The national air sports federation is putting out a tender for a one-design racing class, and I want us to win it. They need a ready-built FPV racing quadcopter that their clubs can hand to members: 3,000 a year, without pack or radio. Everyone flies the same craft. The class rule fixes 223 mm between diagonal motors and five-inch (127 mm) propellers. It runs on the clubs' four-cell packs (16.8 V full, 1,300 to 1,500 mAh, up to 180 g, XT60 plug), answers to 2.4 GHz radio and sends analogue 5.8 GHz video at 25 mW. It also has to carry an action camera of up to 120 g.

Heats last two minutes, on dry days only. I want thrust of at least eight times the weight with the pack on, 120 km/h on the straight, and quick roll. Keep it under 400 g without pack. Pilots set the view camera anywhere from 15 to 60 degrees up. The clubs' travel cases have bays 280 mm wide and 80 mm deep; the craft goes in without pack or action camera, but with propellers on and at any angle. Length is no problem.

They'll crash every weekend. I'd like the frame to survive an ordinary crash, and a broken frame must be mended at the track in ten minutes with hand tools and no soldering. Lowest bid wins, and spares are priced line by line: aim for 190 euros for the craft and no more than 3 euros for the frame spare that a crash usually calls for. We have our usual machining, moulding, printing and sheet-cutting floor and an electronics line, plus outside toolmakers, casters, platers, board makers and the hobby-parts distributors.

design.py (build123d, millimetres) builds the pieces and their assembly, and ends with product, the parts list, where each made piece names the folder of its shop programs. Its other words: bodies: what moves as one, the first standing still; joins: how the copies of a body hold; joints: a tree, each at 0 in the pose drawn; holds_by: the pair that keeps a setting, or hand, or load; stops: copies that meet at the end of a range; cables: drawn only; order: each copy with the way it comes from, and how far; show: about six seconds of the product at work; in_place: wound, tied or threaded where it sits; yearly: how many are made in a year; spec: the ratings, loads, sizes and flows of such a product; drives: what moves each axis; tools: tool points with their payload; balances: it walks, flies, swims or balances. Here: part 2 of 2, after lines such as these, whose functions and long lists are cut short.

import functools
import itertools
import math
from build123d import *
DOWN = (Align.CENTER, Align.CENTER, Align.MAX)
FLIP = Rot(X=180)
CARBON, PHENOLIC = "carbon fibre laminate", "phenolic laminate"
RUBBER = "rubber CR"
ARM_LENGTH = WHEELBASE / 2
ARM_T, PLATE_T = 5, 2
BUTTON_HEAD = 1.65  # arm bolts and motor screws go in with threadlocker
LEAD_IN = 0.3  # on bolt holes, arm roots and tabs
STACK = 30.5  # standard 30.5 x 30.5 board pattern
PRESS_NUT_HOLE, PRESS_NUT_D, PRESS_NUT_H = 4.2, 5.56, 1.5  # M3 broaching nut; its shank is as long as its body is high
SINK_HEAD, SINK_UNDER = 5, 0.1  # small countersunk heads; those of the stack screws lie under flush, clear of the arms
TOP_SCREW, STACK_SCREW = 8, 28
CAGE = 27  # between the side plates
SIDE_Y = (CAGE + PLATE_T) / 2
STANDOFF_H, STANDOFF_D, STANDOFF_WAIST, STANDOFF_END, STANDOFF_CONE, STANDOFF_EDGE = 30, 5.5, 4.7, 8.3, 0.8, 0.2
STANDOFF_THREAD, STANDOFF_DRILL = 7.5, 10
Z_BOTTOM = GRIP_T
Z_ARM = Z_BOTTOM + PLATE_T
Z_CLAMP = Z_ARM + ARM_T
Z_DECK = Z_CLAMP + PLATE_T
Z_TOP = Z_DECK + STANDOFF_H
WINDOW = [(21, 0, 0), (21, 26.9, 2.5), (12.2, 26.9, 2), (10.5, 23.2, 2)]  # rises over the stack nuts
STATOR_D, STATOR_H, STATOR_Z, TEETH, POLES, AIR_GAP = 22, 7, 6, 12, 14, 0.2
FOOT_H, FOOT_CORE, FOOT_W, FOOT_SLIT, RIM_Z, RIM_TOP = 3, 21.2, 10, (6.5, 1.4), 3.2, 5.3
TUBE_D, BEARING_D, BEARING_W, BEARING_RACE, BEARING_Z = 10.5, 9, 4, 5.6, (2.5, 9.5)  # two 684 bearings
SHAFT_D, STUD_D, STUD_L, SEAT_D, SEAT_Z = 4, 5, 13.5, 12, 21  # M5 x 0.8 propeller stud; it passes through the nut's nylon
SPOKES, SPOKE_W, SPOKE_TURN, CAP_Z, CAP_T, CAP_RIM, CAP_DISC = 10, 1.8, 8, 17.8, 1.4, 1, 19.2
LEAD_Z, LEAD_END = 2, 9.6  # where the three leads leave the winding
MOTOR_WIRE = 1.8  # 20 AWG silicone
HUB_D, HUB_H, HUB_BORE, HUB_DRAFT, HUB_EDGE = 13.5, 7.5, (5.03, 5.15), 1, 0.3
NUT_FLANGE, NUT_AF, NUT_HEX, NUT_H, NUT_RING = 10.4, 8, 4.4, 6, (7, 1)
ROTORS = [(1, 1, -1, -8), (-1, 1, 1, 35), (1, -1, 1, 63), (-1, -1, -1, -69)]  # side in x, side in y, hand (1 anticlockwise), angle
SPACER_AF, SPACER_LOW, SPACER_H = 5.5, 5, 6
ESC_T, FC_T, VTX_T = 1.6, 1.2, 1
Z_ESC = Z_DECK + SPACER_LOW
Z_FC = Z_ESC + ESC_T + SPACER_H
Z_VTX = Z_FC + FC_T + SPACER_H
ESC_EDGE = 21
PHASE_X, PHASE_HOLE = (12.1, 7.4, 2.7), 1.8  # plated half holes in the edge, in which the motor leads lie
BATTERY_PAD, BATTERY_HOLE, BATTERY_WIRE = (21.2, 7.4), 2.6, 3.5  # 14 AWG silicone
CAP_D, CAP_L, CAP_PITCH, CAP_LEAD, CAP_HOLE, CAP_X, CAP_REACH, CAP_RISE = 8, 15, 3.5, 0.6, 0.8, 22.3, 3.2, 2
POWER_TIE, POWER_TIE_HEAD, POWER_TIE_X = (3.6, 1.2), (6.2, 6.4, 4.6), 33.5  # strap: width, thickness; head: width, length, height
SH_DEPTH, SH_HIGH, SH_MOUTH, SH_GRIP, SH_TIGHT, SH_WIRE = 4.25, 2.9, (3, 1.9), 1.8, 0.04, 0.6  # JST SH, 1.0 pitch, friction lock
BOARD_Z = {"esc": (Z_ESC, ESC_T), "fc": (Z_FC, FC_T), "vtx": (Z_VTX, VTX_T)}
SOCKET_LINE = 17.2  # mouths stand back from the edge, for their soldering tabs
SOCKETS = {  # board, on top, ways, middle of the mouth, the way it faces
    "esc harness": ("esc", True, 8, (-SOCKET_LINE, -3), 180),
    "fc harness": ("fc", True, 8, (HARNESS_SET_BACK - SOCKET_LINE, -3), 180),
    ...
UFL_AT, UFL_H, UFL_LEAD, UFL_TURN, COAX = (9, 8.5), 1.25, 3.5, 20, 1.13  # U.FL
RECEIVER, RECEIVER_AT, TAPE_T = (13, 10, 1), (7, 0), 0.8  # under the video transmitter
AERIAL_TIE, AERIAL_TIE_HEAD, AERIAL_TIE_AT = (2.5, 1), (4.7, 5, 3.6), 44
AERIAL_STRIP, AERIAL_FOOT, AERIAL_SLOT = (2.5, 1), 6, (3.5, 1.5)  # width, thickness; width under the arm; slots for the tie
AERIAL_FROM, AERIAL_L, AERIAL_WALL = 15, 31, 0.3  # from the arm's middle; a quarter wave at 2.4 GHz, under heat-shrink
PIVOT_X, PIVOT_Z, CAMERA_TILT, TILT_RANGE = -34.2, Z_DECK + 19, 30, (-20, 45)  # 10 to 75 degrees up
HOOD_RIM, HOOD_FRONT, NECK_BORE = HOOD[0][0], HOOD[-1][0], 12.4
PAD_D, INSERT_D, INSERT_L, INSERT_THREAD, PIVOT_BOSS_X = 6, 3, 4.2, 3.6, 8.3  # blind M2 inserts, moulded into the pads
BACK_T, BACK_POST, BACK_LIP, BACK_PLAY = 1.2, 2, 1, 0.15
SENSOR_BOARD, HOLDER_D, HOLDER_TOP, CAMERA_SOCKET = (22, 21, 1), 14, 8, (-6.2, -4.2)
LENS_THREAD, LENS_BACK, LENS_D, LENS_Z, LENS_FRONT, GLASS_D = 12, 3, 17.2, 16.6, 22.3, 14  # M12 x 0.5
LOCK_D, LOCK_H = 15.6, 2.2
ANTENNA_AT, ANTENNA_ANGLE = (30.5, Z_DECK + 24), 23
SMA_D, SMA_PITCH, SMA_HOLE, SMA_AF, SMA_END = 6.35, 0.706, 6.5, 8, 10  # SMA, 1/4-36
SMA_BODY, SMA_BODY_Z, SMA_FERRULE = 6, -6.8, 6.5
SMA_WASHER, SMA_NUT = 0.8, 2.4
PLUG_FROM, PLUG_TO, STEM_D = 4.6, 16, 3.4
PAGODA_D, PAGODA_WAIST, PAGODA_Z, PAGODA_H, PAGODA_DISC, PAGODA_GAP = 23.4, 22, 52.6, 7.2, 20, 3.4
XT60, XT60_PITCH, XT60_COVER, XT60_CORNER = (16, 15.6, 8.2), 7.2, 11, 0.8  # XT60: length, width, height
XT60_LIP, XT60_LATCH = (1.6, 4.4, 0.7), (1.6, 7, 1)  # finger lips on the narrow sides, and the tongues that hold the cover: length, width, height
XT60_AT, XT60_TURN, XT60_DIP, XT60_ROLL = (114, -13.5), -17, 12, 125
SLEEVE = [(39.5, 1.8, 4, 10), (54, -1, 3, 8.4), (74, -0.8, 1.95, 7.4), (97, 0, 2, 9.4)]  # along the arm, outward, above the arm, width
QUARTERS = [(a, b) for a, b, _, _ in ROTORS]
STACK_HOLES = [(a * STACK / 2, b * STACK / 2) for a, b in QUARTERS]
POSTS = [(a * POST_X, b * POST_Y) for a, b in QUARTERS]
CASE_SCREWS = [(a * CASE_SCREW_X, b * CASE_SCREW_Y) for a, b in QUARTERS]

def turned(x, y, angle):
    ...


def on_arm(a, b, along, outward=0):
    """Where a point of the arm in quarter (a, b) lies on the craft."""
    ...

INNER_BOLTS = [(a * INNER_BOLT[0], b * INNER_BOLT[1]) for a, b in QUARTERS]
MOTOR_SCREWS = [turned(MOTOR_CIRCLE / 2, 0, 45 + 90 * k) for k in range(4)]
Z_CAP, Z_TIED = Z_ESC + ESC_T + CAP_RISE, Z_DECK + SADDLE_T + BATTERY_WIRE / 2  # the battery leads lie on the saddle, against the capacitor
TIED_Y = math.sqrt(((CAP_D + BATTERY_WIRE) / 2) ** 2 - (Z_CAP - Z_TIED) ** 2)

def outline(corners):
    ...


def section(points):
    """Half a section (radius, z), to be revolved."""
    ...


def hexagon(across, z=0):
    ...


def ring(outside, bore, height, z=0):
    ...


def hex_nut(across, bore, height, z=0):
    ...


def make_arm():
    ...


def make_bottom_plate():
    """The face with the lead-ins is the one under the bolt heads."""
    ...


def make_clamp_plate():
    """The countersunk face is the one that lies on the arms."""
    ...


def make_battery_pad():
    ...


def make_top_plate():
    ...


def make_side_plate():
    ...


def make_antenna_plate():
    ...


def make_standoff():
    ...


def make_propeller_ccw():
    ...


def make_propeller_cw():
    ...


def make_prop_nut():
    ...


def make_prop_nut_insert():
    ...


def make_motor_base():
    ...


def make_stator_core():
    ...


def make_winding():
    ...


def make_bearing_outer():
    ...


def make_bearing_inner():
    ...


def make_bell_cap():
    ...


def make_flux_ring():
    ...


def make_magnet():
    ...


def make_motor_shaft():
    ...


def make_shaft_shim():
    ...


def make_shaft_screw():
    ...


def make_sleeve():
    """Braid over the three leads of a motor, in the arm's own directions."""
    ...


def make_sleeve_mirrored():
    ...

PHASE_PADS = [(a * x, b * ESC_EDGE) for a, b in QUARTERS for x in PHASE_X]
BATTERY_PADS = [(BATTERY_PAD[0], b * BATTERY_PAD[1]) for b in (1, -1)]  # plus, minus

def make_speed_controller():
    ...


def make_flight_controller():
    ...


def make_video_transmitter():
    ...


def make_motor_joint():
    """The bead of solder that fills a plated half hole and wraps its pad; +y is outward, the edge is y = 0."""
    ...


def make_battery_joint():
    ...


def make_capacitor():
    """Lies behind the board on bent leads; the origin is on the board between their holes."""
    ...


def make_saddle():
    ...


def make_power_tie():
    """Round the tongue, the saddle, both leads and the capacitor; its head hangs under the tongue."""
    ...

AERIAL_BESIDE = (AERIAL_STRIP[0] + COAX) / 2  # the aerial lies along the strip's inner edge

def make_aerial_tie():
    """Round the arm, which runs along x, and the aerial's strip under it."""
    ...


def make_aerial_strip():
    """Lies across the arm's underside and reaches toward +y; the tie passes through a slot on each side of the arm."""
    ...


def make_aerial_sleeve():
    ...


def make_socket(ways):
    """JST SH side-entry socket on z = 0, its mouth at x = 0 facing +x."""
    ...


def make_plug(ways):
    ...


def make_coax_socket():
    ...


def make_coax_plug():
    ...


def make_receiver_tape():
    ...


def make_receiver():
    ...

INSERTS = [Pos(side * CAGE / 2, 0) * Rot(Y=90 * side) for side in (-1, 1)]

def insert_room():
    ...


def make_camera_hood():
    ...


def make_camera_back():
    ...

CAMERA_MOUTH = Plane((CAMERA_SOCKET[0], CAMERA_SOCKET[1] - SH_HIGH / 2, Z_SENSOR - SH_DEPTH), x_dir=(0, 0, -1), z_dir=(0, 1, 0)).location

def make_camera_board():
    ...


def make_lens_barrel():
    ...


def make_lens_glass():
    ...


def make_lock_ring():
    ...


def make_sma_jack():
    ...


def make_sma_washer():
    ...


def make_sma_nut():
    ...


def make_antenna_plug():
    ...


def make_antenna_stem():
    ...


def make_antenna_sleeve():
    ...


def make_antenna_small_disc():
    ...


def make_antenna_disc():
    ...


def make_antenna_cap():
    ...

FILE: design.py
# ---------------------------------------------------------------- battery plug (bought); x along it from the cover's back
def xt60_section(x, inset=0, r=XT60_CORNER):
    w, h = XT60[1] / 2 - inset, XT60[2] / 2 - inset
    corners = [(w, -h, r), (w, h, r), (2.4 - w, h, r), (-w, h - 2.4, r), (-w, 2.4 - h, r), (2.4 - w, -h, r)]  # the flat side is plus
    return Plane.YZ.offset(x) * outline([(-y, z, radius) for y, z, radius in corners])


XT60_PINS = [(-XT60_PITCH / 2, 0), (XT60_PITCH / 2, 0)]  # plus, minus


def xt60_latches():
    length, width, height = XT60_LATCH
    with BuildPart() as latches:
        for z in (XT60[2] / 2 - height, -XT60[2] / 2):
            with BuildSketch(Plane.XY.offset(z)):
                with Locations((XT60_COVER - length / 2, 0)):
                    Trapezoid(width + 2 * length, length, 45, rotation=90)
            extrude(amount=height)
    return latches.part


def make_plug_cover():
    with BuildPart() as cover:
        loft([xt60_section(0, 0.8, 2), xt60_section(XT60_COVER, 0, 1.2)])
        fillet(cover.edges().group_by(Axis.X)[0], 0.6)
        add(xt60_latches(), mode=Mode.SUBTRACT)
        with BuildSketch(Plane.YZ):
            with Locations(*XT60_PINS):
                Circle(2.3)
        extrude(amount=XT60_COVER, mode=Mode.SUBTRACT)
        for z in (1, -1):
            with Locations(*[(x, 0, z * (XT60[2] / 2 - 0.8 * (1 - x / XT60_COVER))) for x in (2, 4, 6, 8)]):
                Box(0.8, 9, 0.6, mode=Mode.SUBTRACT)  # grip grooves
    return cover.part


def make_plug_housing():
    with BuildPart() as housing:
        extrude(xt60_section(XT60_COVER), XT60[0], dir=(1, 0, 0))
        add(xt60_latches())
        with BuildSketch(Plane.YZ.offset(XT60_COVER)):
            RectangleRounded(XT60[1] + 2 * XT60_LIP[2], XT60_LIP[1], 1.5)
        extrude(amount=XT60_LIP[0])
        extrude(xt60_section(XT60_COVER + XT60[0] / 2, 0.9), XT60[0], dir=(1, 0, 0), mode=Mode.SUBTRACT)
        with BuildSketch(Plane.YZ.offset(XT60_COVER)):
            with Locations(*XT60_PINS):
                Circle(1.75)
        extrude(amount=XT60[0], mode=Mode.SUBTRACT)
        with Locations(*[(XT60_COVER + 4, 0, z * XT60[2] / 2) for z in (1, -1)]):
            Box(5, 9, 0.8, mode=Mode.SUBTRACT)  # finger hollows
    return housing.part


def make_plug_pin():
    with BuildPart() as pin:
        with BuildSketch(Plane.YZ.offset(XT60_COVER - 4)):
            Circle(1.75)
        extrude(amount=XT60[0] + 3)
        fillet(pin.edges().group_by(Axis.X)[-1], 1)
    return pin.part


# ---------------------------------------------------------------- fasteners (bought)
def make_button_screw(length):
    with BuildPart() as screw:
        revolve(section([(0, -length), (1.15, -length), (1.5, 0.35 - length), (1.5, 0), (2.85, 0), (2.85, 0.3), (2.3, 1), (1.3, BUTTON_HEAD), (0, BUTTON_HEAD)]), Axis.Z)
        extrude(hexagon(2, BUTTON_HEAD), -1.1, mode=Mode.SUBTRACT)
    return screw.part


def make_countersunk_screw(length):
    with BuildPart() as screw:
        revolve(section([(0, -length), (1.2, -length), (1.5, 0.3 - length), (1.5, 1.5 - SINK_HEAD / 2), (SINK_HEAD / 2, 0), (0, 0)]), Axis.Z)
        extrude(hexagon(2), -1.4, mode=Mode.SUBTRACT)
    return screw.part


def make_pivot_screw():
    with BuildPart() as screw:
        revolve(section([(0, -5), (0.75, -5), (1, -4.75), (1, 0), (1.75, 0), (1.75, 0.3), (1.5, 0.85), (0.95, 1.3), (0, 1.3)]), Axis.Z)
        extrude(hexagon(1.3, 1.3), -0.9, mode=Mode.SUBTRACT)
    return screw.part


def make_case_screw():
    with BuildPart() as screw:
        revolve(section([(0, -8), (0.15, -8), (0.85, -6.6), (0.85, 0), (1.6, 0), (1.6, 0.8), (1.1, 1.4), (0, 1.4)]), Axis.Z)
        with Locations((0, 0, 1.4)):
            Box(1.7, 0.4, 1.6, mode=Mode.SUBTRACT)
            Box(0.4, 1.7, 1.6, mode=Mode.SUBTRACT)
    return screw.part


def make_press_nut():
    with BuildPart() as nut:
        add(ring(PRESS_NUT_D, 3, PRESS_NUT_H))
        add(ring(PRESS_NUT_HOLE + 0.04, 3, PRESS_NUT_H, -PRESS_NUT_H))  # its knurl cuts into the laminate; drawn plain
        chamfer(nut.edges().group_by(Axis.Z)[0].sort_by(SortBy.RADIUS)[-1], LEAD_IN)
    return nut.part


def make_insert():
    with BuildPart() as insert:
        add(insert_room())
        Cylinder(1, INSERT_THREAD, align=DOWN, mode=Mode.SUBTRACT)
    return insert.part


def make_spacer(height):
    return hex_nut(SPACER_AF, 3, height)


# ---------------------------------------------------------------- places
def arm_heading(a, b):
    x, y = on_arm(a, b, 1)
    return math.degrees(math.atan2(y, x))


def socket_place(name):
    board, on_top, _, (x, y), facing = SOCKETS[name]
    z, thickness = BOARD_Z[board]
    return Pos(x, y, z + thickness * on_top) * Rot(Z=facing) * Rot(X=0 if on_top else 180)


def slanted(x, z, angle, x_dir):
    return Plane((x, 0, z), x_dir=x_dir, z_dir=(math.cos(math.radians(angle)), 0, math.sin(math.radians(angle)))).location


ABOVE, BELOW, LEFT, RIGHT, AHEAD, BEHIND = (0, 0, 1), (0, 0, -1), (0, -1, 0), (0, 1, 0), (-1, 0, 0), (1, 0, 0)
ARMS = [Pos(0, 0, Z_ARM) * Rot(Z=arm_heading(a, b)) * (Pos() if a == b else Pos(0, 0, ARM_T) * FLIP) for a, b in QUARTERS]
ARM_TOPS = [Pos(0, 0, Z_CLAMP) * Rot(Z=arm_heading(a, b)) for a, b in QUARTERS]
MOTORS = [top * Pos(ARM_LENGTH, 0) for top in ARM_TOPS]
SPINS = [Pos(*on_arm(a, b, ARM_LENGTH), Z_CLAMP) * Rot(Z=angle) for a, b, _, angle in ROTORS]
CAMERA = slanted(PIVOT_X, PIVOT_Z, 180 - CAMERA_TILT, (0, -1, 0))
ANTENNA = slanted(*ANTENNA_AT, ANTENNA_ANGLE, (0, 1, 0))
PLUG_FOOT = turned(XT60_CORNER - XT60[1] / 2, XT60[2] / 2 - XT60_CORNER, XT60_ROLL)[1] - XT60_CORNER
BATTERY_PLUG = Pos(*XT60_AT, -turned(XT60_COVER + XT60[0], PLUG_FOOT, -XT60_DIP)[1]) * Rot(Z=XT60_TURN) * Rot(Y=XT60_DIP) * Rot(X=XT60_ROLL)
RECEIVER_SEAT = Pos(*RECEIVER_AT, Z_VTX) * FLIP
AERIAL = ARM_TOPS[0] * Pos(AERIAL_TIE_AT, 0, -ARM_T / 2)
AERIAL_SEAT = AERIAL * Pos(0, 0, -(ARM_T + AERIAL_STRIP[1]) / 2)  # the strip's middle, under the arm
COAX_SEAT = Pos(*UFL_AT, Z_VTX + VTX_T)
COAX_PLUG = COAX_SEAT * Rot(Z=UFL_TURN)

if __name__ == "__main__":
    arm, side_plate, standoff = make_arm(), make_side_plate(), make_standoff()
    propeller_cw, propeller_ccw, prop_nut, prop_nut_insert = make_propeller_cw(), make_propeller_ccw(), make_prop_nut(), make_prop_nut_insert()
    motor_base, stator_core, winding, bearing_outer, bearing_inner = make_motor_base(), make_stator_core(), make_winding(), make_bearing_outer(), make_bearing_inner()
    bell_cap, flux_ring, magnet, motor_shaft, shaft_shim, shaft_screw = make_bell_cap(), make_flux_ring(), make_magnet(), make_motor_shaft(), make_shaft_shim(), make_shaft_screw()
    motor_screw, inner_bolt, outer_bolt = (make_button_screw(length) for length in (8, 12, 14))
    top_screw, stack_screw = make_countersunk_screw(TOP_SCREW), make_countersunk_screw(STACK_SCREW)
    pivot_screw, case_screw, press_nut, insert = make_pivot_screw(), make_case_screw(), make_press_nut(), make_insert()
    low_spacer, spacer, stack_nut = make_spacer(SPACER_LOW), make_spacer(SPACER_H), make_spacer(2.4)
    sleeve, sleeve_mirrored, motor_joint, battery_joint = make_sleeve(), make_sleeve_mirrored(), make_motor_joint(), make_battery_joint()
    socket, plug = {n: make_socket(n) for n in (3, 4, 5, 6, 8)}, {n: make_plug(n) for n in (3, 4, 5, 8)}
    antenna_disc, plug_pin = make_antenna_disc(), make_plug_pin()
    assembly = Compound(children=[
        Pos(0, 0, Z_ARM) * FLIP * make_bottom_plate(),  # Bottom plate-1
        make_battery_pad(),  # Battery pad-1
        *[place * arm for place in ARMS],  # Arm
        Pos(0, 0, Z_DECK) * FLIP * make_clamp_plate(),  # Clamp plate-1
        *[Pos(x, y, Z_DECK) * press_nut for x, y in INNER_BOLTS],  # Press nut
        *[Pos(x, y, Z_BOTTOM) * FLIP * inner_bolt for x, y in INNER_BOLTS],  # Inner arm bolt
        *[Pos(x, y, Z_BOTTOM) * FLIP * outer_bolt for x, y in POSTS],  # Outer arm bolt
        *[Pos(x, y, Z_DECK) * standoff for x, y in POSTS],  # Standoff
        *[Pos(0, y, Z_DECK) * Rot(X=90) * side_plate for y in (SIDE_Y, -SIDE_Y)],  # Side plate
        ANTENNA * make_antenna_plate(),  # Antenna plate-1
        Pos(0, 0, Z_TOP) * make_top_plate(),  # Top plate-1
        *[Pos(x, y, Z_TOP + PLATE_T) * top_screw for x, y in POSTS],  # Top screw
        *[place * motor_base for place in MOTORS],  # Motor base
        *[place * stator_core for place in MOTORS],  # Stator core
        *[place * winding for place in MOTORS],  # Stator winding
        *[place * Pos(0, 0, z) * bearing_outer for place in MOTORS for z in BEARING_Z],  # Bearing outer ring
        *[place * Pos(0, 0, z) * bearing_inner for place in SPINS for z in BEARING_Z],  # Bearing inner ring
        *[place * Rot(Z=SPOKE_TURN) * bell_cap for place in SPINS],  # Bell cap
        *[place * flux_ring for place in SPINS],  # Flux ring
        *[place * Rot(Z=360 * k / POLES) * magnet for place in SPINS for k in range(POLES)],  # Magnet
        *[place * motor_shaft for place in SPINS],  # Motor shaft
        *[place * shaft_shim for place in SPINS],  # Shaft shim
        *[place * shaft_screw for place in SPINS],  # Shaft screw
        *[place * Pos(x, y, -ARM_T) * FLIP * motor_screw for place in MOTORS for x, y in MOTOR_SCREWS],  # Motor screw
        *[SPINS[k] * Pos(0, 0, SEAT_Z) * propeller_cw for k in (0, 3)],  # Propeller CW
        *[SPINS[k] * Pos(0, 0, SEAT_Z) * propeller_ccw for k in (1, 2)],  # Propeller CCW
        *[place * Pos(0, 0, SEAT_Z + HUB_H) * prop_nut for place in SPINS],  # Propeller nut
        *[place * Pos(0, 0, SEAT_Z + HUB_H) * prop_nut_insert for place in SPINS],  # Propeller nut insert
        *[ARM_TOPS[k] * sleeve for k in (0, 3)],  # Lead sleeve A
        *[ARM_TOPS[k] * sleeve_mirrored for k in (1, 2)],  # Lead sleeve B
        *[Pos(x, y, Z_CLAMP + SINK_UNDER) * FLIP * stack_screw for x, y in STACK_HOLES],  # Stack screw
        *[Pos(x, y, Z_DECK) * low_spacer for x, y in STACK_HOLES],  # Low spacer
        *[Pos(x, y, z - SPACER_H) * spacer for z in (Z_FC, Z_VTX) for x, y in STACK_HOLES],  # Spacer
        *[Pos(x, y, Z_VTX + VTX_T) * stack_nut for x, y in STACK_HOLES],  # Stack nut
        Pos(0, 0, Z_ESC) * make_speed_controller(),  # Speed controller-1
        Pos(0, 0, Z_FC) * make_flight_controller(),  # Flight controller-1
        Pos(0, 0, Z_VTX) * make_video_transmitter(),  # Video transmitter-1
        *[Pos(x, math.copysign(ESC_EDGE, y), Z_ESC) * Rot(Z=0 if y > 0 else 180) * motor_joint for x, y in PHASE_PADS],  # Motor lead joint
        *[Pos(x, y, Z_ESC + ESC_T) * battery_joint for x, y in BATTERY_PADS],  # Battery lead joint
        Pos(CAP_X, 0, Z_ESC + ESC_T) * make_capacitor(),  # Capacitor-1
        Pos(POWER_TIE_X, 0, Z_DECK) * make_saddle(),  # Capacitor saddle-1
        Pos(POWER_TIE_X, 0, Z_CLAMP) * make_power_tie(),  # Battery lead tie-1
        *[socket_place(name) * socket[8] for name in ("esc harness", "fc harness")],  # Socket 8-way
        *[socket_place(name) * socket[4] for name in ("fc video", "vtx video")],  # Socket 4-way
        socket_place("fc receiver") * socket[5],  # Socket 5-way-1
        *[socket_place(name) * socket[3] for name in ("fc camera", "fc lamps")],  # Socket 3-way
        socket_place("fc spare") * socket[6],  # Socket 6-way-1
        *[socket_place(name) * plug[8] for name in ("esc harness", "fc harness")],  # Plug 8-way
        *[socket_place(name) * plug[4] for name in ("fc video", "vtx video")],  # Plug 4-way
        socket_place("fc receiver") * plug[5],  # Plug 5-way-1
        *[place * plug[3] for place in (socket_place("fc camera"), CAMERA * CAMERA_MOUTH)],  # Plug 3-way
        COAX_SEAT * make_coax_socket(),  # Coax socket-1
        COAX_PLUG * make_coax_plug(),  # Coax plug-1
        RECEIVER_SEAT * make_receiver_tape(),  # Receiver tape-1
        RECEIVER_SEAT * Pos(0, 0, TAPE_T) * make_receiver(),  # Receiver-1
        AERIAL_SEAT * make_aerial_strip(),  # Aerial strip-1
        AERIAL * make_aerial_tie(),  # Aerial tie-1
        AERIAL_SEAT * make_aerial_sleeve(),  # Aerial sleeve-1
        CAMERA * make_camera_hood(),  # Camera hood-1
        CAMERA * make_camera_back(),  # Camera back-1
        CAMERA * make_camera_board(),  # Camera board-1
        CAMERA * make_lens_barrel(),  # Lens barrel-1
        CAMERA * make_lens_glass(),  # Lens glass-1
        CAMERA * make_lock_ring(),  # Lens lock ring-1
        *[CAMERA * Pos(x, y, HOOD_RIM - BACK_T) * FLIP * case_screw for x, y in CASE_SCREWS],  # Case screw
        *[CAMERA * place * insert for place in INSERTS],  # Pivot insert
        *[Pos(PIVOT_X, b * (CAGE / 2 + PLATE_T), PIVOT_Z) * Rot(X=-90 * b) * pivot_screw for b in (1, -1)],  # Pivot screw
        ANTENNA * make_sma_jack(),  # SMA jack-1
        ANTENNA * make_sma_washer(),  # SMA washer-1
        ANTENNA * make_sma_nut(),  # SMA nut-1
        ANTENNA * make_antenna_plug(),  # Antenna plug-1
        ANTENNA * make_antenna_stem(),  # Antenna stem-1
        ANTENNA * make_antenna_sleeve(),  # Antenna sleeve-1
        ANTENNA * make_antenna_small_disc(),  # Antenna small disc-1
        *[ANTENNA * Pos(0, 0, PAGODA_Z + 0.6 + z) * antenna_disc for z in (0, PAGODA_GAP + 1)],  # Antenna disc
        ANTENNA * make_antenna_cap(),  # Antenna cap-1
        BATTERY_PLUG * make_plug_cover(),  # Battery plug cover-1
        BATTERY_PLUG * make_plug_housing(),  # Battery plug housing-1
        *[BATTERY_PLUG * Pos(0, y, z) * plug_pin for y, z in XT60_PINS],  # Battery plug pin
    ])


# ---------------------------------------------------------------- wiring
def spot(place, x=0, y=0, z=0):
    return list((place * Pos(x, y, z)).position)


def way(place, x=0, y=0, z=0):
    return list((place * Pos(x, y, z)).position - place.position)


def cable(d, colour, *points, last="frame"):
    """Points are (place, direction); the last one may lie on another body."""
    bodies = ["frame"] * (len(points) - 1) + [last]
    return {"d": d, "finish": f"{colour} plastic", "through": [[body, list(p), list(w)] for body, (p, w) in zip(bodies, points)]}


def motor_lead(a, b, k):
    """Down out of half hole k of the quarter's three, round the outside of the standoff and through the braid to the winding."""
    lane, mirrored = (k - 1) * (MOTOR_WIRE + 0.05), lambda x, y, z: (a * x, b * y, z)
    along = lambda u, v, z, dv=0, dz=0: ((*on_arm(a, b, u, v + lane), Z_CLAMP + z), (*on_arm(a, b, 1, dv), dz))
    start = (mirrored(PHASE_X[k], ESC_EDGE, Z_ESC + ESC_T), mirrored(0, 0, -1))
    beside = (mirrored(PHASE_X[k] + 5.4 + 0.6 * k, ESC_EDGE + MOTOR_WIRE * k, Z_DECK + 1.6 - 0.3 * k), mirrored(1, 0.1, 0))
    slopes = [((q[1] - p[1]) / (q[0] - p[0]), (q[2] - p[2]) / (q[0] - p[0])) for p, q in zip(SLEEVE, [*SLEEVE[2:], SLEEVE[-1]])]
    return cable(MOTOR_WIRE, "black", start, beside, along(33, 4.4, 3.8, -0.45), along(41, 2.4, 3.9, -0.28), *(along(*row[:3], *slope) for row, slope in zip(SLEEVE[1:], slopes)),
                 along(ARM_LENGTH - LEAD_END, 0, LEAD_Z))


def pin(place, ways, k, sign=1):
    """Wire k where it leaves (sign 1) or enters (-1) a plug."""
    return spot(place, SH_GRIP, k - (ways - 1) / 2, SH_HIGH / 2), way(place, sign)


def jumper(lower, upper, colours):
    """Wires that loop from a socket to the one above it."""
    for k, colour in enumerate(colours):
        (p, out), end = pin(socket_place(lower), len(colours), k), pin(socket_place(upper), len(colours), k, -1)
        bend = (end[0][2] - p[2] - abs(end[0][0] - p[0])) / 2
        yield cable(SH_WIRE, colour, (p, out), ((p[0] + out[0] * bend, p[1], p[2] + bend), (0, 0, 1)), end)


def camera_lead(k, colour):
    """Turns round the front right spacer, in through the window, and hangs in a loop over the clamp plate, with slack for the whole tilt."""
    (p, out), end = pin(socket_place("fc camera"), 3, k), pin(CAMERA * CAMERA_MOUTH, 3, k, -1)
    lane, y, bend, low = (k - 1) * (SH_WIRE + 0.05), end[0][1], 2.9, Z_DECK + 1
    x = -(WINDOW[0][0] + STACK / 2 + SPACER_AF / 2 / math.cos(math.pi / 6)) / 2  # between the spacer and the window's edge
    return cable(SH_WIRE, colour, (p, out), ((-STACK / 2 + 1, p[1] + bend + lane, p[2]), AHEAD), ((x - lane, SIDE_Y + 1, p[2]), LEFT),
                 ((x - 0.5, y, low + bend), BELOW), ((x - 0.5 - bend, y, low), AHEAD), end, last="camera")


def receiver_lead(k, colour):
    """Turns back behind the stack, with slack to draw the plug, and rises to its pad."""
    p, out = pin(socket_place("fc receiver"), 5, k)
    pad = spot(RECEIVER_SEAT, RECEIVER[0] / 2 - 1.5, k - 1.5, TAPE_T + RECEIVER[2] + SH_WIRE / 2)
    swing = (p[1] - pad[1]) / 2
    return cable(SH_WIRE, colour, (p, out), ((p[0] + swing, p[1] - swing, p[2]), LEFT), ((p[0], pad[1], p[2]), AHEAD), (pad, AHEAD))


def aerial_lead():
    """Leaves by the right window and drops to the strip; its screen ends where the sleeve begins."""
    pad = spot(RECEIVER_SEAT, 2.5, 1.5 - RECEIVER[1] / 2, TAPE_T + RECEIVER[2] + COAX / 2)
    along = lambda v: (spot(AERIAL_SEAT, -AERIAL_BESIDE, v), way(AERIAL_SEAT, y=1))
    return cable(COAX, "black", (pad, RIGHT), ((pad[0], SOCKET_LINE + 1, pad[2]), RIGHT), ((pad[0] + 3, ESC_EDGE + 5, Z_ESC + 4), (0.4, 0.1, -1)),
                 (spot(AERIAL, -8, AERIAL_FROM - 4.5, 2), way(AERIAL, 1, 0, -0.5)), along(AERIAL_FROM), along(AERIAL_FROM + AERIAL_L))


def battery_lead(k, colour, *course):
    (x, y), (across, _) = BATTERY_PADS[k], XT60_PINS[k]
    side = math.copysign(1, y)
    return cable(BATTERY_WIRE, colour, ((x + 2.3, y, Z_ESC + ESC_T + BATTERY_WIRE / 2 + 0.1), (1, -0.25 * side, -0.2)), ((POWER_TIE_X, side * TIED_Y, Z_TIED), BEHIND),
                 ((CAP_X + CAP_REACH + CAP_L, side * TIED_Y, Z_TIED), BEHIND), *course,
                 (spot(BATTERY_PLUG, 0, across), way(BATTERY_PLUG, 1)), (spot(BATTERY_PLUG, XT60_COVER - 4, across), way(BATTERY_PLUG, 1)))


# ---------------------------------------------------------------- product
def copies(name, count, first=1):
    return [f"{name}-{k}" for k in range(first, first + count)]


def thread(male, d, pitch, z0, z1, x=0, y=0):
    return {"male": male, "d": d, "pitch": pitch, "from": [x, y, z0], "to": [x, y, z1]}


def made(folder, material, finish, **more):
    return {"folder": folder, "material": material, "finish": finish, **more}


def bought(name, material, finish, grams, *threads, **more):
    return {"bought": name, "material": material, "finish": finish, "grams": grams, **({"threads": list(threads)} if threads else {}), **more}


def put(names, direction=ABOVE, travel=45, **more):
    return {"put": [names] if isinstance(names, str) else names, "from": list(direction), "travel": travel, **more}


def stator_parts(n):
    return [f"Motor base-{n}", f"Stator core-{n}", f"Stator winding-{n}", *copies("Bearing outer ring", 2, 2 * n - 1)]


def bell_parts(n):
    return [f"Bell cap-{n}", f"Flux ring-{n}", f"Motor shaft-{n}", f"Shaft shim-{n}", f"Shaft screw-{n}",
            *copies("Bearing inner ring", 2, 2 * n - 1), *copies("Magnet", POLES, POLES * (n - 1) + 1)]


MOTOR = "brushless outrunner motor 2207, 2450 KV, shaft 5, 16.8 V, 45 A for 10 s"
PAGODA = "pagoda antenna 5.8 GHz, SMA plug"
LOCK_NUT = "flanged nylon-insert lock nut M5, aluminium"
XT60H = "XT60H battery plug, 60 A, 180 A peak"
LENS = "lens M12 x 0.5, 2.5 mm"
WEAVE, BLACK_STEEL, CREAM, GOLD = "#2b2b2e plastic", "blackened steel", "#efe4c8 plastic", "#e0b650 paint"
PROPELLERS = ["Propeller CW-1", "Propeller CCW-1", "Propeller CCW-2", "Propeller CW-2"]
SLEEVES = ["Lead sleeve A-1", "Lead sleeve B-1", "Lead sleeve B-2", "Lead sleeve A-2"]
ROTOR_NAMES = ["rear right rotor", "front right rotor", "rear left rotor", "front left rotor"]
FC_SOCKETS = ["Socket 8-way-2", "Socket 4-way-1", "Socket 5-way-1", "Socket 3-way-2"]
FC_SOCKETS_UNDER = ["Socket 3-way-1", "Socket 6-way-1"]
ANTENNA_PARTS = ["Antenna plug-1", "Antenna stem-1", "Antenna sleeve-1", "Antenna small disc-1", *copies("Antenna disc", 2), "Antenna cap-1"]


def spin(turns, **more):
    return {name: hand * 360 * turns for name, (_, _, hand, _) in zip(ROTOR_NAMES, ROTORS)} | more


product = {
    "name": "FPV racing quadcopter, 223 mm",
    "yearly": 3000,
    "pieces": {
        "Arm": made("arm", CARBON, WEAVE),
        "Bottom plate": made("bottom_plate", PHENOLIC, WEAVE),
        "Clamp plate": made("clamp_plate", PHENOLIC, WEAVE),
        "Side plate": made("side_plate", PHENOLIC, WEAVE),
        "Antenna plate": made("antenna_plate", PHENOLIC, WEAVE),
        "Top plate": made("top_plate", PHENOLIC, "#3c3c40 plastic"),
        "Battery pad": made("battery_pad", RUBBER, "black rubber"),
        "Capacitor saddle": made("capacitor_saddle", RUBBER, "black rubber"),
        "Standoff": made("standoff", "aluminium 6061-T6", "aluminium",
                         threads=[thread(False, 3, 0.5, 0, STANDOFF_THREAD), thread(False, 3, 0.5, STANDOFF_H, STANDOFF_H - STANDOFF_THREAD)]),
        "Propeller CW": made("propeller_cw", "PC", "#7df3fb plastic"),
        "Propeller CCW": made("propeller_ccw", "PC", "#7df3fb plastic"),
        "Camera hood": made("camera_hood", "PC", "black plastic"),
        "Camera back": made("camera_back", "ABS", "black plastic"),
        "Aerial strip": made("aerial_strip", "PC", "black plastic"),
        "Speed controller": made("speed_controller", "FR4", "black plastic"),
        "Flight controller": made("flight_controller", "FR4", "black plastic"),
        "Video transmitter": made("video_transmitter", "FR4", "black plastic"),
        "Motor base": bought(MOTOR, "aluminium 7075", "#26262b paint", 4.4, *(thread(False, 3, 0.5, 0, FOOT_H, x, y) for x, y in MOTOR_SCREWS)),
        "Stator core": bought(MOTOR, "silicon steel", "#4f6b2c paint", 8.6),
        "Stator winding": bought(MOTOR, "copper", "copper", 5.5),
        "Bearing outer ring": bought(MOTOR, "bearing steel", "steel", 0.6),

        "Bearing inner ring": bought(MOTOR, "bearing steel", "steel", 0.3),
        "Bell cap": bought(MOTOR, "aluminium 7075", "#1d2226 paint", 2.8),
        "Flux ring": bought(MOTOR, "mild steel", "#303036 paint", 4.3),
        "Magnet": bought(MOTOR, "neodymium N52", "nickel", 0.4),
        "Motor shaft": bought(MOTOR, "hardened steel", BLACK_STEEL, 2.6, thread(True, STUD_D, 0.8, SEAT_Z, SEAT_Z + STUD_L)),
        "Shaft shim": bought(MOTOR, "brass", "brass", 0.05),
        "Shaft screw": bought(MOTOR, "steel", BLACK_STEEL, 0.4),
        "Propeller nut": bought(LOCK_NUT, "aluminium 7075", "#1d2226 paint", 0.6, thread(False, STUD_D, 0.8, 0, NUT_H - NUT_RING[1])),
        "Propeller nut insert": bought(LOCK_NUT, "nylon", "white plastic", 0.02),
        "Motor screw": {"bought": "ISO7380 M3x8", "finish": BLACK_STEEL},
        "Inner arm bolt": {"bought": "ISO7380 M3x12", "finish": BLACK_STEEL},
        "Outer arm bolt": {"bought": "ISO7380 M3x14", "finish": BLACK_STEEL},
        "Stack screw": bought(f"countersunk socket screw M3 x {STACK_SCREW}, small head", "steel", BLACK_STEEL, 1.3, thread(True, 3, 0.5, -1, -STACK_SCREW)),
        "Press nut": bought("knurled broaching nut M3 for laminates", "steel", "zinc steel", 0.3, thread(False, 3, 0.5, -PRESS_NUT_H, PRESS_NUT_H)),
        "Top screw": bought(f"countersunk socket screw M3 x {TOP_SCREW}, small head", "steel", "#3c3c40 paint", 0.45, thread(True, 3, 0.5, -1, -TOP_SCREW)),
        "Pivot screw": bought("button head socket screw M2 x 5, with nylon locking patch", "steel", BLACK_STEEL, 0.18, thread(True, 2, 0.4, 0, -5)),
        "Pivot insert": bought("knurled blind insert M2, for moulding in", "brass", "brass", 0.15, thread(False, 2, 0.4, 0, -INSERT_THREAD)),
        "Case screw": {"bought": "TAPPING 1.7x8", "finish": BLACK_STEEL},
        "Low spacer": bought("hexagon spacer M3 x 5, tapped through, nylon", "nylon", "black plastic", 0.12, thread(False, 3, 0.5, 0, SPACER_LOW)),
        "Spacer": bought("hexagon spacer M3 x 6, tapped through, nylon", "nylon", "black plastic", 0.14, thread(False, 3, 0.5, 0, SPACER_H)),
        "Stack nut": bought("hexagon nut M3, nylon", "nylon", "black plastic", 0.06, thread(False, 3, 0.5, 0, 2.4)),
        "Lead sleeve A": bought("braided polyester sleeving 6 mm", "polyester", "#1c1e21 plastic", 0.3),
        "Lead sleeve B": bought("braided polyester sleeving 6 mm", "polyester", "#1c1e21 plastic", 0.3),
        "Motor lead joint": bought("solder Sn99Cu1, terminal of a motor lead", "tin", "zinc steel", 0.1),
        "Battery lead joint": bought("solder Sn99Cu1, terminal of a battery lead", "tin", "zinc steel", 0.4),
        "Capacitor": bought("electrolytic capacitor 470 uF 25 V, low ESR, 8 x 15", "aluminium", "black plastic", 1.3),
        **{f"Socket {n}-way": bought(f"JST SH socket, {n}-way, side entry", "nylon", CREAM, 0.02 * n) for n in (3, 4, 5, 6, 8)},
        **{f"Plug {n}-way": bought(f"JST SH plug, {n}-way, keyed", "nylon", "white plastic", 0.015 * n) for n in (3, 4, 5, 8)},
        "Coax socket": bought("U.FL coaxial socket", "brass", GOLD, 0.02),
        "Coax plug": bought("U.FL coaxial plug", "brass", GOLD, 0.05),
        "Receiver tape": bought("double-sided foam tape 0.8", "foam", "grey plastic", 0.05),
        "Receiver": bought("radio receiver module 2.4 GHz with coaxial aerial lead, 4 to 6 V 0.1 A", "FR4", "#1f3a2a plastic", 1),
        "Battery lead tie": bought("cable tie 3.6 x 140, nylon, 180 N", "pa66", "black plastic", 0.4, flexible=True),
        "Aerial tie": bought("cable tie 2.5 x 100, nylon, 80 N", "pa66", "black plastic", 0.3, flexible=True),
        "Aerial sleeve": bought("heat-shrink sleeving 4.8 mm, adhesive-lined", "polyolefin", "black plastic", 0.1),
        "Camera board": bought("analogue camera module with M12 holder, 5 V 0.12 A", "FR4", "black plastic", 3, thread(False, LENS_THREAD, 0.5, HOLDER_TOP, 0)),
        "Lens barrel": bought(LENS, "aluminium", "#2a2a2d paint", 3.2, thread(True, LENS_THREAD, 0.5, LENS_BACK, LENS_Z - 1)),
        "Lens glass": bought(LENS, "glass", "#14142a paint", 1),
        "Lens lock ring": bought("lens lock ring M12 x 0.5", "ABS", "black plastic", 0.2, thread(False, LENS_THREAD, 0.5, HOOD_FRONT, HOOD_FRONT + LOCK_H)),
        "SMA jack": bought("SMA bulkhead jack, right angle, on a U.FL pigtail", "brass", GOLD, 3.2, thread(True, SMA_D, SMA_PITCH, -PLATE_T / 2, SMA_END)),
        "SMA washer": bought("toothed lock washer 1/4 inch for SMA", "bronze", GOLD, 0.2),
        "SMA nut": bought("panel nut 1/4-36 for SMA", "brass", GOLD, 0.4, thread(False, SMA_D, SMA_PITCH, PLATE_T / 2 + SMA_WASHER, PLATE_T / 2 + SMA_WASHER + SMA_NUT)),
        "Antenna plug": bought(PAGODA, "brass", GOLD, 2.6, thread(False, SMA_D, SMA_PITCH, PLUG_FROM, SMA_END)),
        "Antenna stem": bought(PAGODA, "tinned copper", "zinc steel", 2.1),
        "Antenna sleeve": bought(PAGODA, "polyolefin", "#2a2a2d plastic", 0.2),
        "Antenna small disc": bought(PAGODA, "FR4", "#e0302c plastic", 0.3),
        "Antenna disc": bought(PAGODA, "FR4", "#d02a28 plastic", 0.7),
        "Antenna cap": bought(PAGODA, "ABS", "#f03a30 plastic", 1.3),
        "Battery plug cover": bought(XT60H, "nylon", "#55586a plastic", 0.7),
        "Battery plug housing": bought(XT60H, "nylon", "#fbb03b plastic", 1.3),
        "Battery plug pin": bought(XT60H, "brass", GOLD, 1.1),
    },
    "bodies": {
        "frame": ["Bottom plate-1"],
        **{name: [*bell_parts(n), PROPELLERS[n - 1], f"Propeller nut-{n}", f"Propeller nut insert-{n}"] for n, name in enumerate(ROTOR_NAMES, 1)},
        "camera": ["Camera hood-1", "Camera back-1", "Camera board-1", "Lens barrel-1", "Lens glass-1", "Lens lock ring-1", "Plug 3-way-2",
                   *copies("Case screw", 4), *copies("Pivot insert", 2), *copies("Pivot screw", 2)],
    },
    "joins": [
        *([nut, "Clamp plate-1", "press"] for nut in copies("Press nut", 4)),
        *([insert, "Camera hood-1", "overmould"] for insert in copies("Pivot insert", 2)),
        *([part, "Speed controller-1", "solder"] for part in [*copies("Motor lead joint", 12), *copies("Battery lead joint", 2), "Capacitor-1", "Socket 8-way-1"]),
        *([part, "Flight controller-1", "solder"] for part in FC_SOCKETS + FC_SOCKETS_UNDER),
        *([part, "Video transmitter-1", "solder"] for part in ["Socket 4-way-2", "Coax socket-1"]),
        *([f"Plug {ways}-way-{n}", f"Socket {ways}-way-{n}", "press"] for ways, count in ((8, 2), (5, 1), (4, 2), (3, 1)) for n in range(1, count + 1)),
        ["Plug 3-way-2", "Camera board-1", "press"],
        ["Coax plug-1", "Coax socket-1", "press"],
        ["Receiver tape-1", "Video transmitter-1", "glue"],
        ["Receiver-1", "Receiver tape-1", "glue"],
        *(["Antenna plate-1", plate, "glue"] for plate in copies("Side plate", 2)),
        ["Battery pad-1", "Bottom plate-1", "glue"],  # both rubbers are self-adhesive
        ["Capacitor saddle-1", "Clamp plate-1", "glue"],
        *(["Battery lead tie-1", part, "tie"] for part in ("Clamp plate-1", "Capacitor-1")),
        *(["Aerial tie-1", part, "tie"] for part in ("Arm-1", "Aerial strip-1")),
        ["Aerial sleeve-1", "Aerial strip-1", "glue"],
    ],
    "joints": [
        *({"name": name, "type": "hinge", "on": "frame", "moves": name, "at": spot(place), "axis": [0, 0, 1]} for name, place in zip(ROTOR_NAMES, SPINS)),
        {"name": "camera tilt", "type": "hinge", "on": "frame", "moves": "camera", "at": [PIVOT_X, 0, PIVOT_Z], "axis": [0, 1, 0], "range": list(TILT_RANGE),
         "holds_by": ["Camera hood-1", "Side plate-1"]},  # the two pivot screws clamp it, and are eased to set it
    ],
    "stops": [{"joint": "camera tilt", "at": end, "between": ["Camera hood-1", "Side plate-1"]} for end in TILT_RANGE],
    # 2450 rpm a volt is 3.9 mN m an ampere: 15 A lasting (the plug's 60 A, shared). No limiter acts on a motor: the propeller sets its current, and the shunts only meter the pack.
    # Full throttle on the spot, on a full pack of 15 milliohms: four motors take 40 A each at 26,000 rpm and 13 N; one or two alone, as in a roll, 45 A at 27,500 rpm and 15 N.
    # It hovers on 1.6 N a rotor with pack and action camera; in fast flight the rotors reach 28,000 rpm.
    "drives": [{"joint": name, "by": [f"Stator winding-{n}", f"Flux ring-{n}"], "rated": 0.058, "peak": 0.17, "speed": 168000} for n, name in enumerate(ROTOR_NAMES, 1)],
    "tools": [{"on": "Top plate-1", "at": [0, 0, Z_TOP + PLATE_T], "payload_kg": 0.12},  # an action camera
              {"on": "Battery pad-1", "at": [0, 0, 0], "payload_kg": 0.18}],  # the pack, on its own strap
    "balances": True,
    # Battery rail, 14.8 V (16.8 full), 60 A lasting, 160 A for seconds: four-cell pack, XT60, two 14 AWG leads, speed controller J1, where a suppressor holds spikes under 30 V; the plug is the only isolator.
    # Each motor, 45 A for seconds: one of the controller's four bridges of 60 A switches, three 20 AWG leads in the propeller's air. It brakes through the bridge and is sensed by back EMF.
    # 10 V, 20 mA, from a regulator on the speed controller: the four gate drivers.
    # Battery rail, 0.6 A, with four throttle signals, the current signal and a spare: eight-wire harness to the flight controller.
    # 5 V, 1.5 A, from the flight controller's converter: camera 0.12 A (three wires), video transmitter 0.5 A (four), and the logic rail.
    # Logic rail, 4.7 V, 0.25 A, through one diode from 5 V or another from USB: flight controller, receiver 0.1 A (four wires in a five-way plug, and its aerial lead).
    # 3.3 V, from a regulator on each board: controllers, gyroscope, synthesiser. The aerial's signal goes by the coaxial pigtail.
    # Stop: the radio's arming switch, or loss of its signal, takes the throttle signals off all four bridges.
    "cables": [
        battery_lead(0, "red", ((62, 4.5, 17), (1, -0.1, -0.1)), ((94, -2.5, 15), (1, -0.4, -0.1))),
        battery_lead(1, "black", ((57, -2.5, 19.5), (1, 0.1, 0)), ((86, -5.5, 20), (1, -0.25, 0))),
        *(motor_lead(a, b, k) for a, b in QUARTERS for k in range(3)),
        *jumper("esc harness", "fc harness", ["red", "black", "white", "white", "white", "white", "yellow", "green"]),
        *jumper("fc video", "vtx video", ["red", "black", "yellow", "green"]),
        *(camera_lead(k, colour) for k, colour in enumerate(["red", "black", "yellow"])),  # pins 1 to 3 at both ends: 5 V, ground, video
        *(receiver_lead(k, colour) for k, colour in enumerate(["red", "black", "white", "green"])),
        aerial_lead(),
        cable(COAX, "black", (spot(COAX_PLUG, UFL_LEAD, 0, UFL_H + 0.4), way(COAX_PLUG, 1)), ((19.4, 11.3, Z_VTX + 2.4), (1, 0, -0.1)), (spot(ANTENNA, SMA_FERRULE, 0, SMA_BODY_Z), LEFT)),
    ],
    "order": [
        put("Bottom plate-1"),
        put(copies("Outer arm bolt", 4), BELOW),  # set down on their heads, they are the pilots for the arms and the clamp plate
        *(put(name) for name in copies("Arm", 4)),
        {"group": "clamp", "steps": [put("Clamp plate-1"), put(copies("Press nut", 4)), put(copies("Stack screw", 4), BELOW), put(copies("Low spacer", 4)), put("Capacitor saddle-1")]},
        put("@clamp"),
        put(copies("Standoff", 4)),  # the frame now holds together, and is turned over
        put(copies("Inner arm bolt", 4), BELOW),
        put("Battery pad-1", BELOW),
        put("Aerial strip-1", BELOW),
        {"put": ["Aerial tie-1"], "in_place": "tied"},
        *(put(stator_parts(n) + bell_parts(n)) for n in range(1, 5)),
        put(copies("Motor screw", 16), BELOW),
        put(SLEEVES),  # slid over each motor's leads before they are soldered
        {"group": "power", "steps": [put("Speed controller-1"), put(["Socket 8-way-1", "Capacitor-1", *copies("Battery lead joint", 2)])]},
        put("@power"),
        put(copies("Motor lead joint", 6), RIGHT, 10),  # solder, melted in place round each lead's end
        put(copies("Motor lead joint", 6, 7), LEFT, 10),
        put(["Battery plug cover-1", "Battery plug housing-1", *copies("Battery plug pin", 2)]),
        {"put": ["Battery lead tie-1"], "in_place": "tied"},
        put(copies("Spacer", 4)),
        {"group": "control", "steps": [put("Flight controller-1"), put(FC_SOCKETS), put(FC_SOCKETS_UNDER, BELOW)]},
        put("@control"),
        put(copies("Spacer", 4, 5)),
        {"group": "video", "steps": [put("Video transmitter-1"), put(["Socket 4-way-2", "Coax socket-1"]), put("Receiver tape-1", BELOW), put("Receiver-1", BELOW)]},
        put("@video"),
        put(copies("Stack nut", 4)),
        put(copies("Plug 8-way", 2), AHEAD, 10),
        put([*copies("Plug 4-way", 2), "Plug 5-way-1"], BEHIND, 10),
        put("Aerial sleeve-1", way(AERIAL, y=1)),
        {"group": "camera", "steps": [
            put("Camera hood-1"), put("Pivot insert-1", RIGHT), put("Pivot insert-2", LEFT),  # the hood leaves its mould with them in it
            *(put(names, way(CAMERA, z=-1)) for names in ("Camera board-1", "Camera back-1", copies("Case screw", 4), "Plug 3-way-2")),
            put("Lens lock ring-1", way(CAMERA, z=1)), put(["Lens barrel-1", "Lens glass-1"], way(CAMERA, z=1))]},
        {"group": "cage", "steps": [
            put("Side plate-1"), put("Antenna plate-1", LEFT), put("@camera", LEFT), put("Side plate-2", LEFT),
            put("SMA jack-1", way(ANTENNA, z=-1), 20), put("SMA washer-1", way(ANTENNA, z=1)), put("SMA nut-1", way(ANTENNA, z=1)),
            put("Pivot screw-1", RIGHT), put("Pivot screw-2", LEFT)]},
        put("@cage"),
        put("Plug 3-way-1", RIGHT, 10),
        put("Coax plug-1"),
        put("Top plate-1"),
        put(copies("Top screw", 4)),
        put(ANTENNA_PARTS, way(ANTENNA, z=1)),
        *(put(name) for name in PROPELLERS),
        *(put([f"Propeller nut-{n}", f"Propeller nut insert-{n}"]) for n in range(1, 5)),
    ],
    "show": [
        {"move": {"camera tilt": TILT_RANGE[0] + 3}, "seconds": 0.7},
        {"move": spin(1, **{"camera tilt": TILT_RANGE[1] / 2}), "seconds": 1.5},
        {"move": spin(8), "seconds": 3, "steady": True},
        {"move": spin(9, **{"camera tilt": 0}), "seconds": 1},
    ],
    "spec": {"grams": 360, "volts": 16.8,
             "loads": [{"on": f"Motor base-{n}", "newtons": 15, "way": list(ABOVE), "at": spot(place)} for n, place in enumerate(MOTORS, 1)]},  # full thrust
}
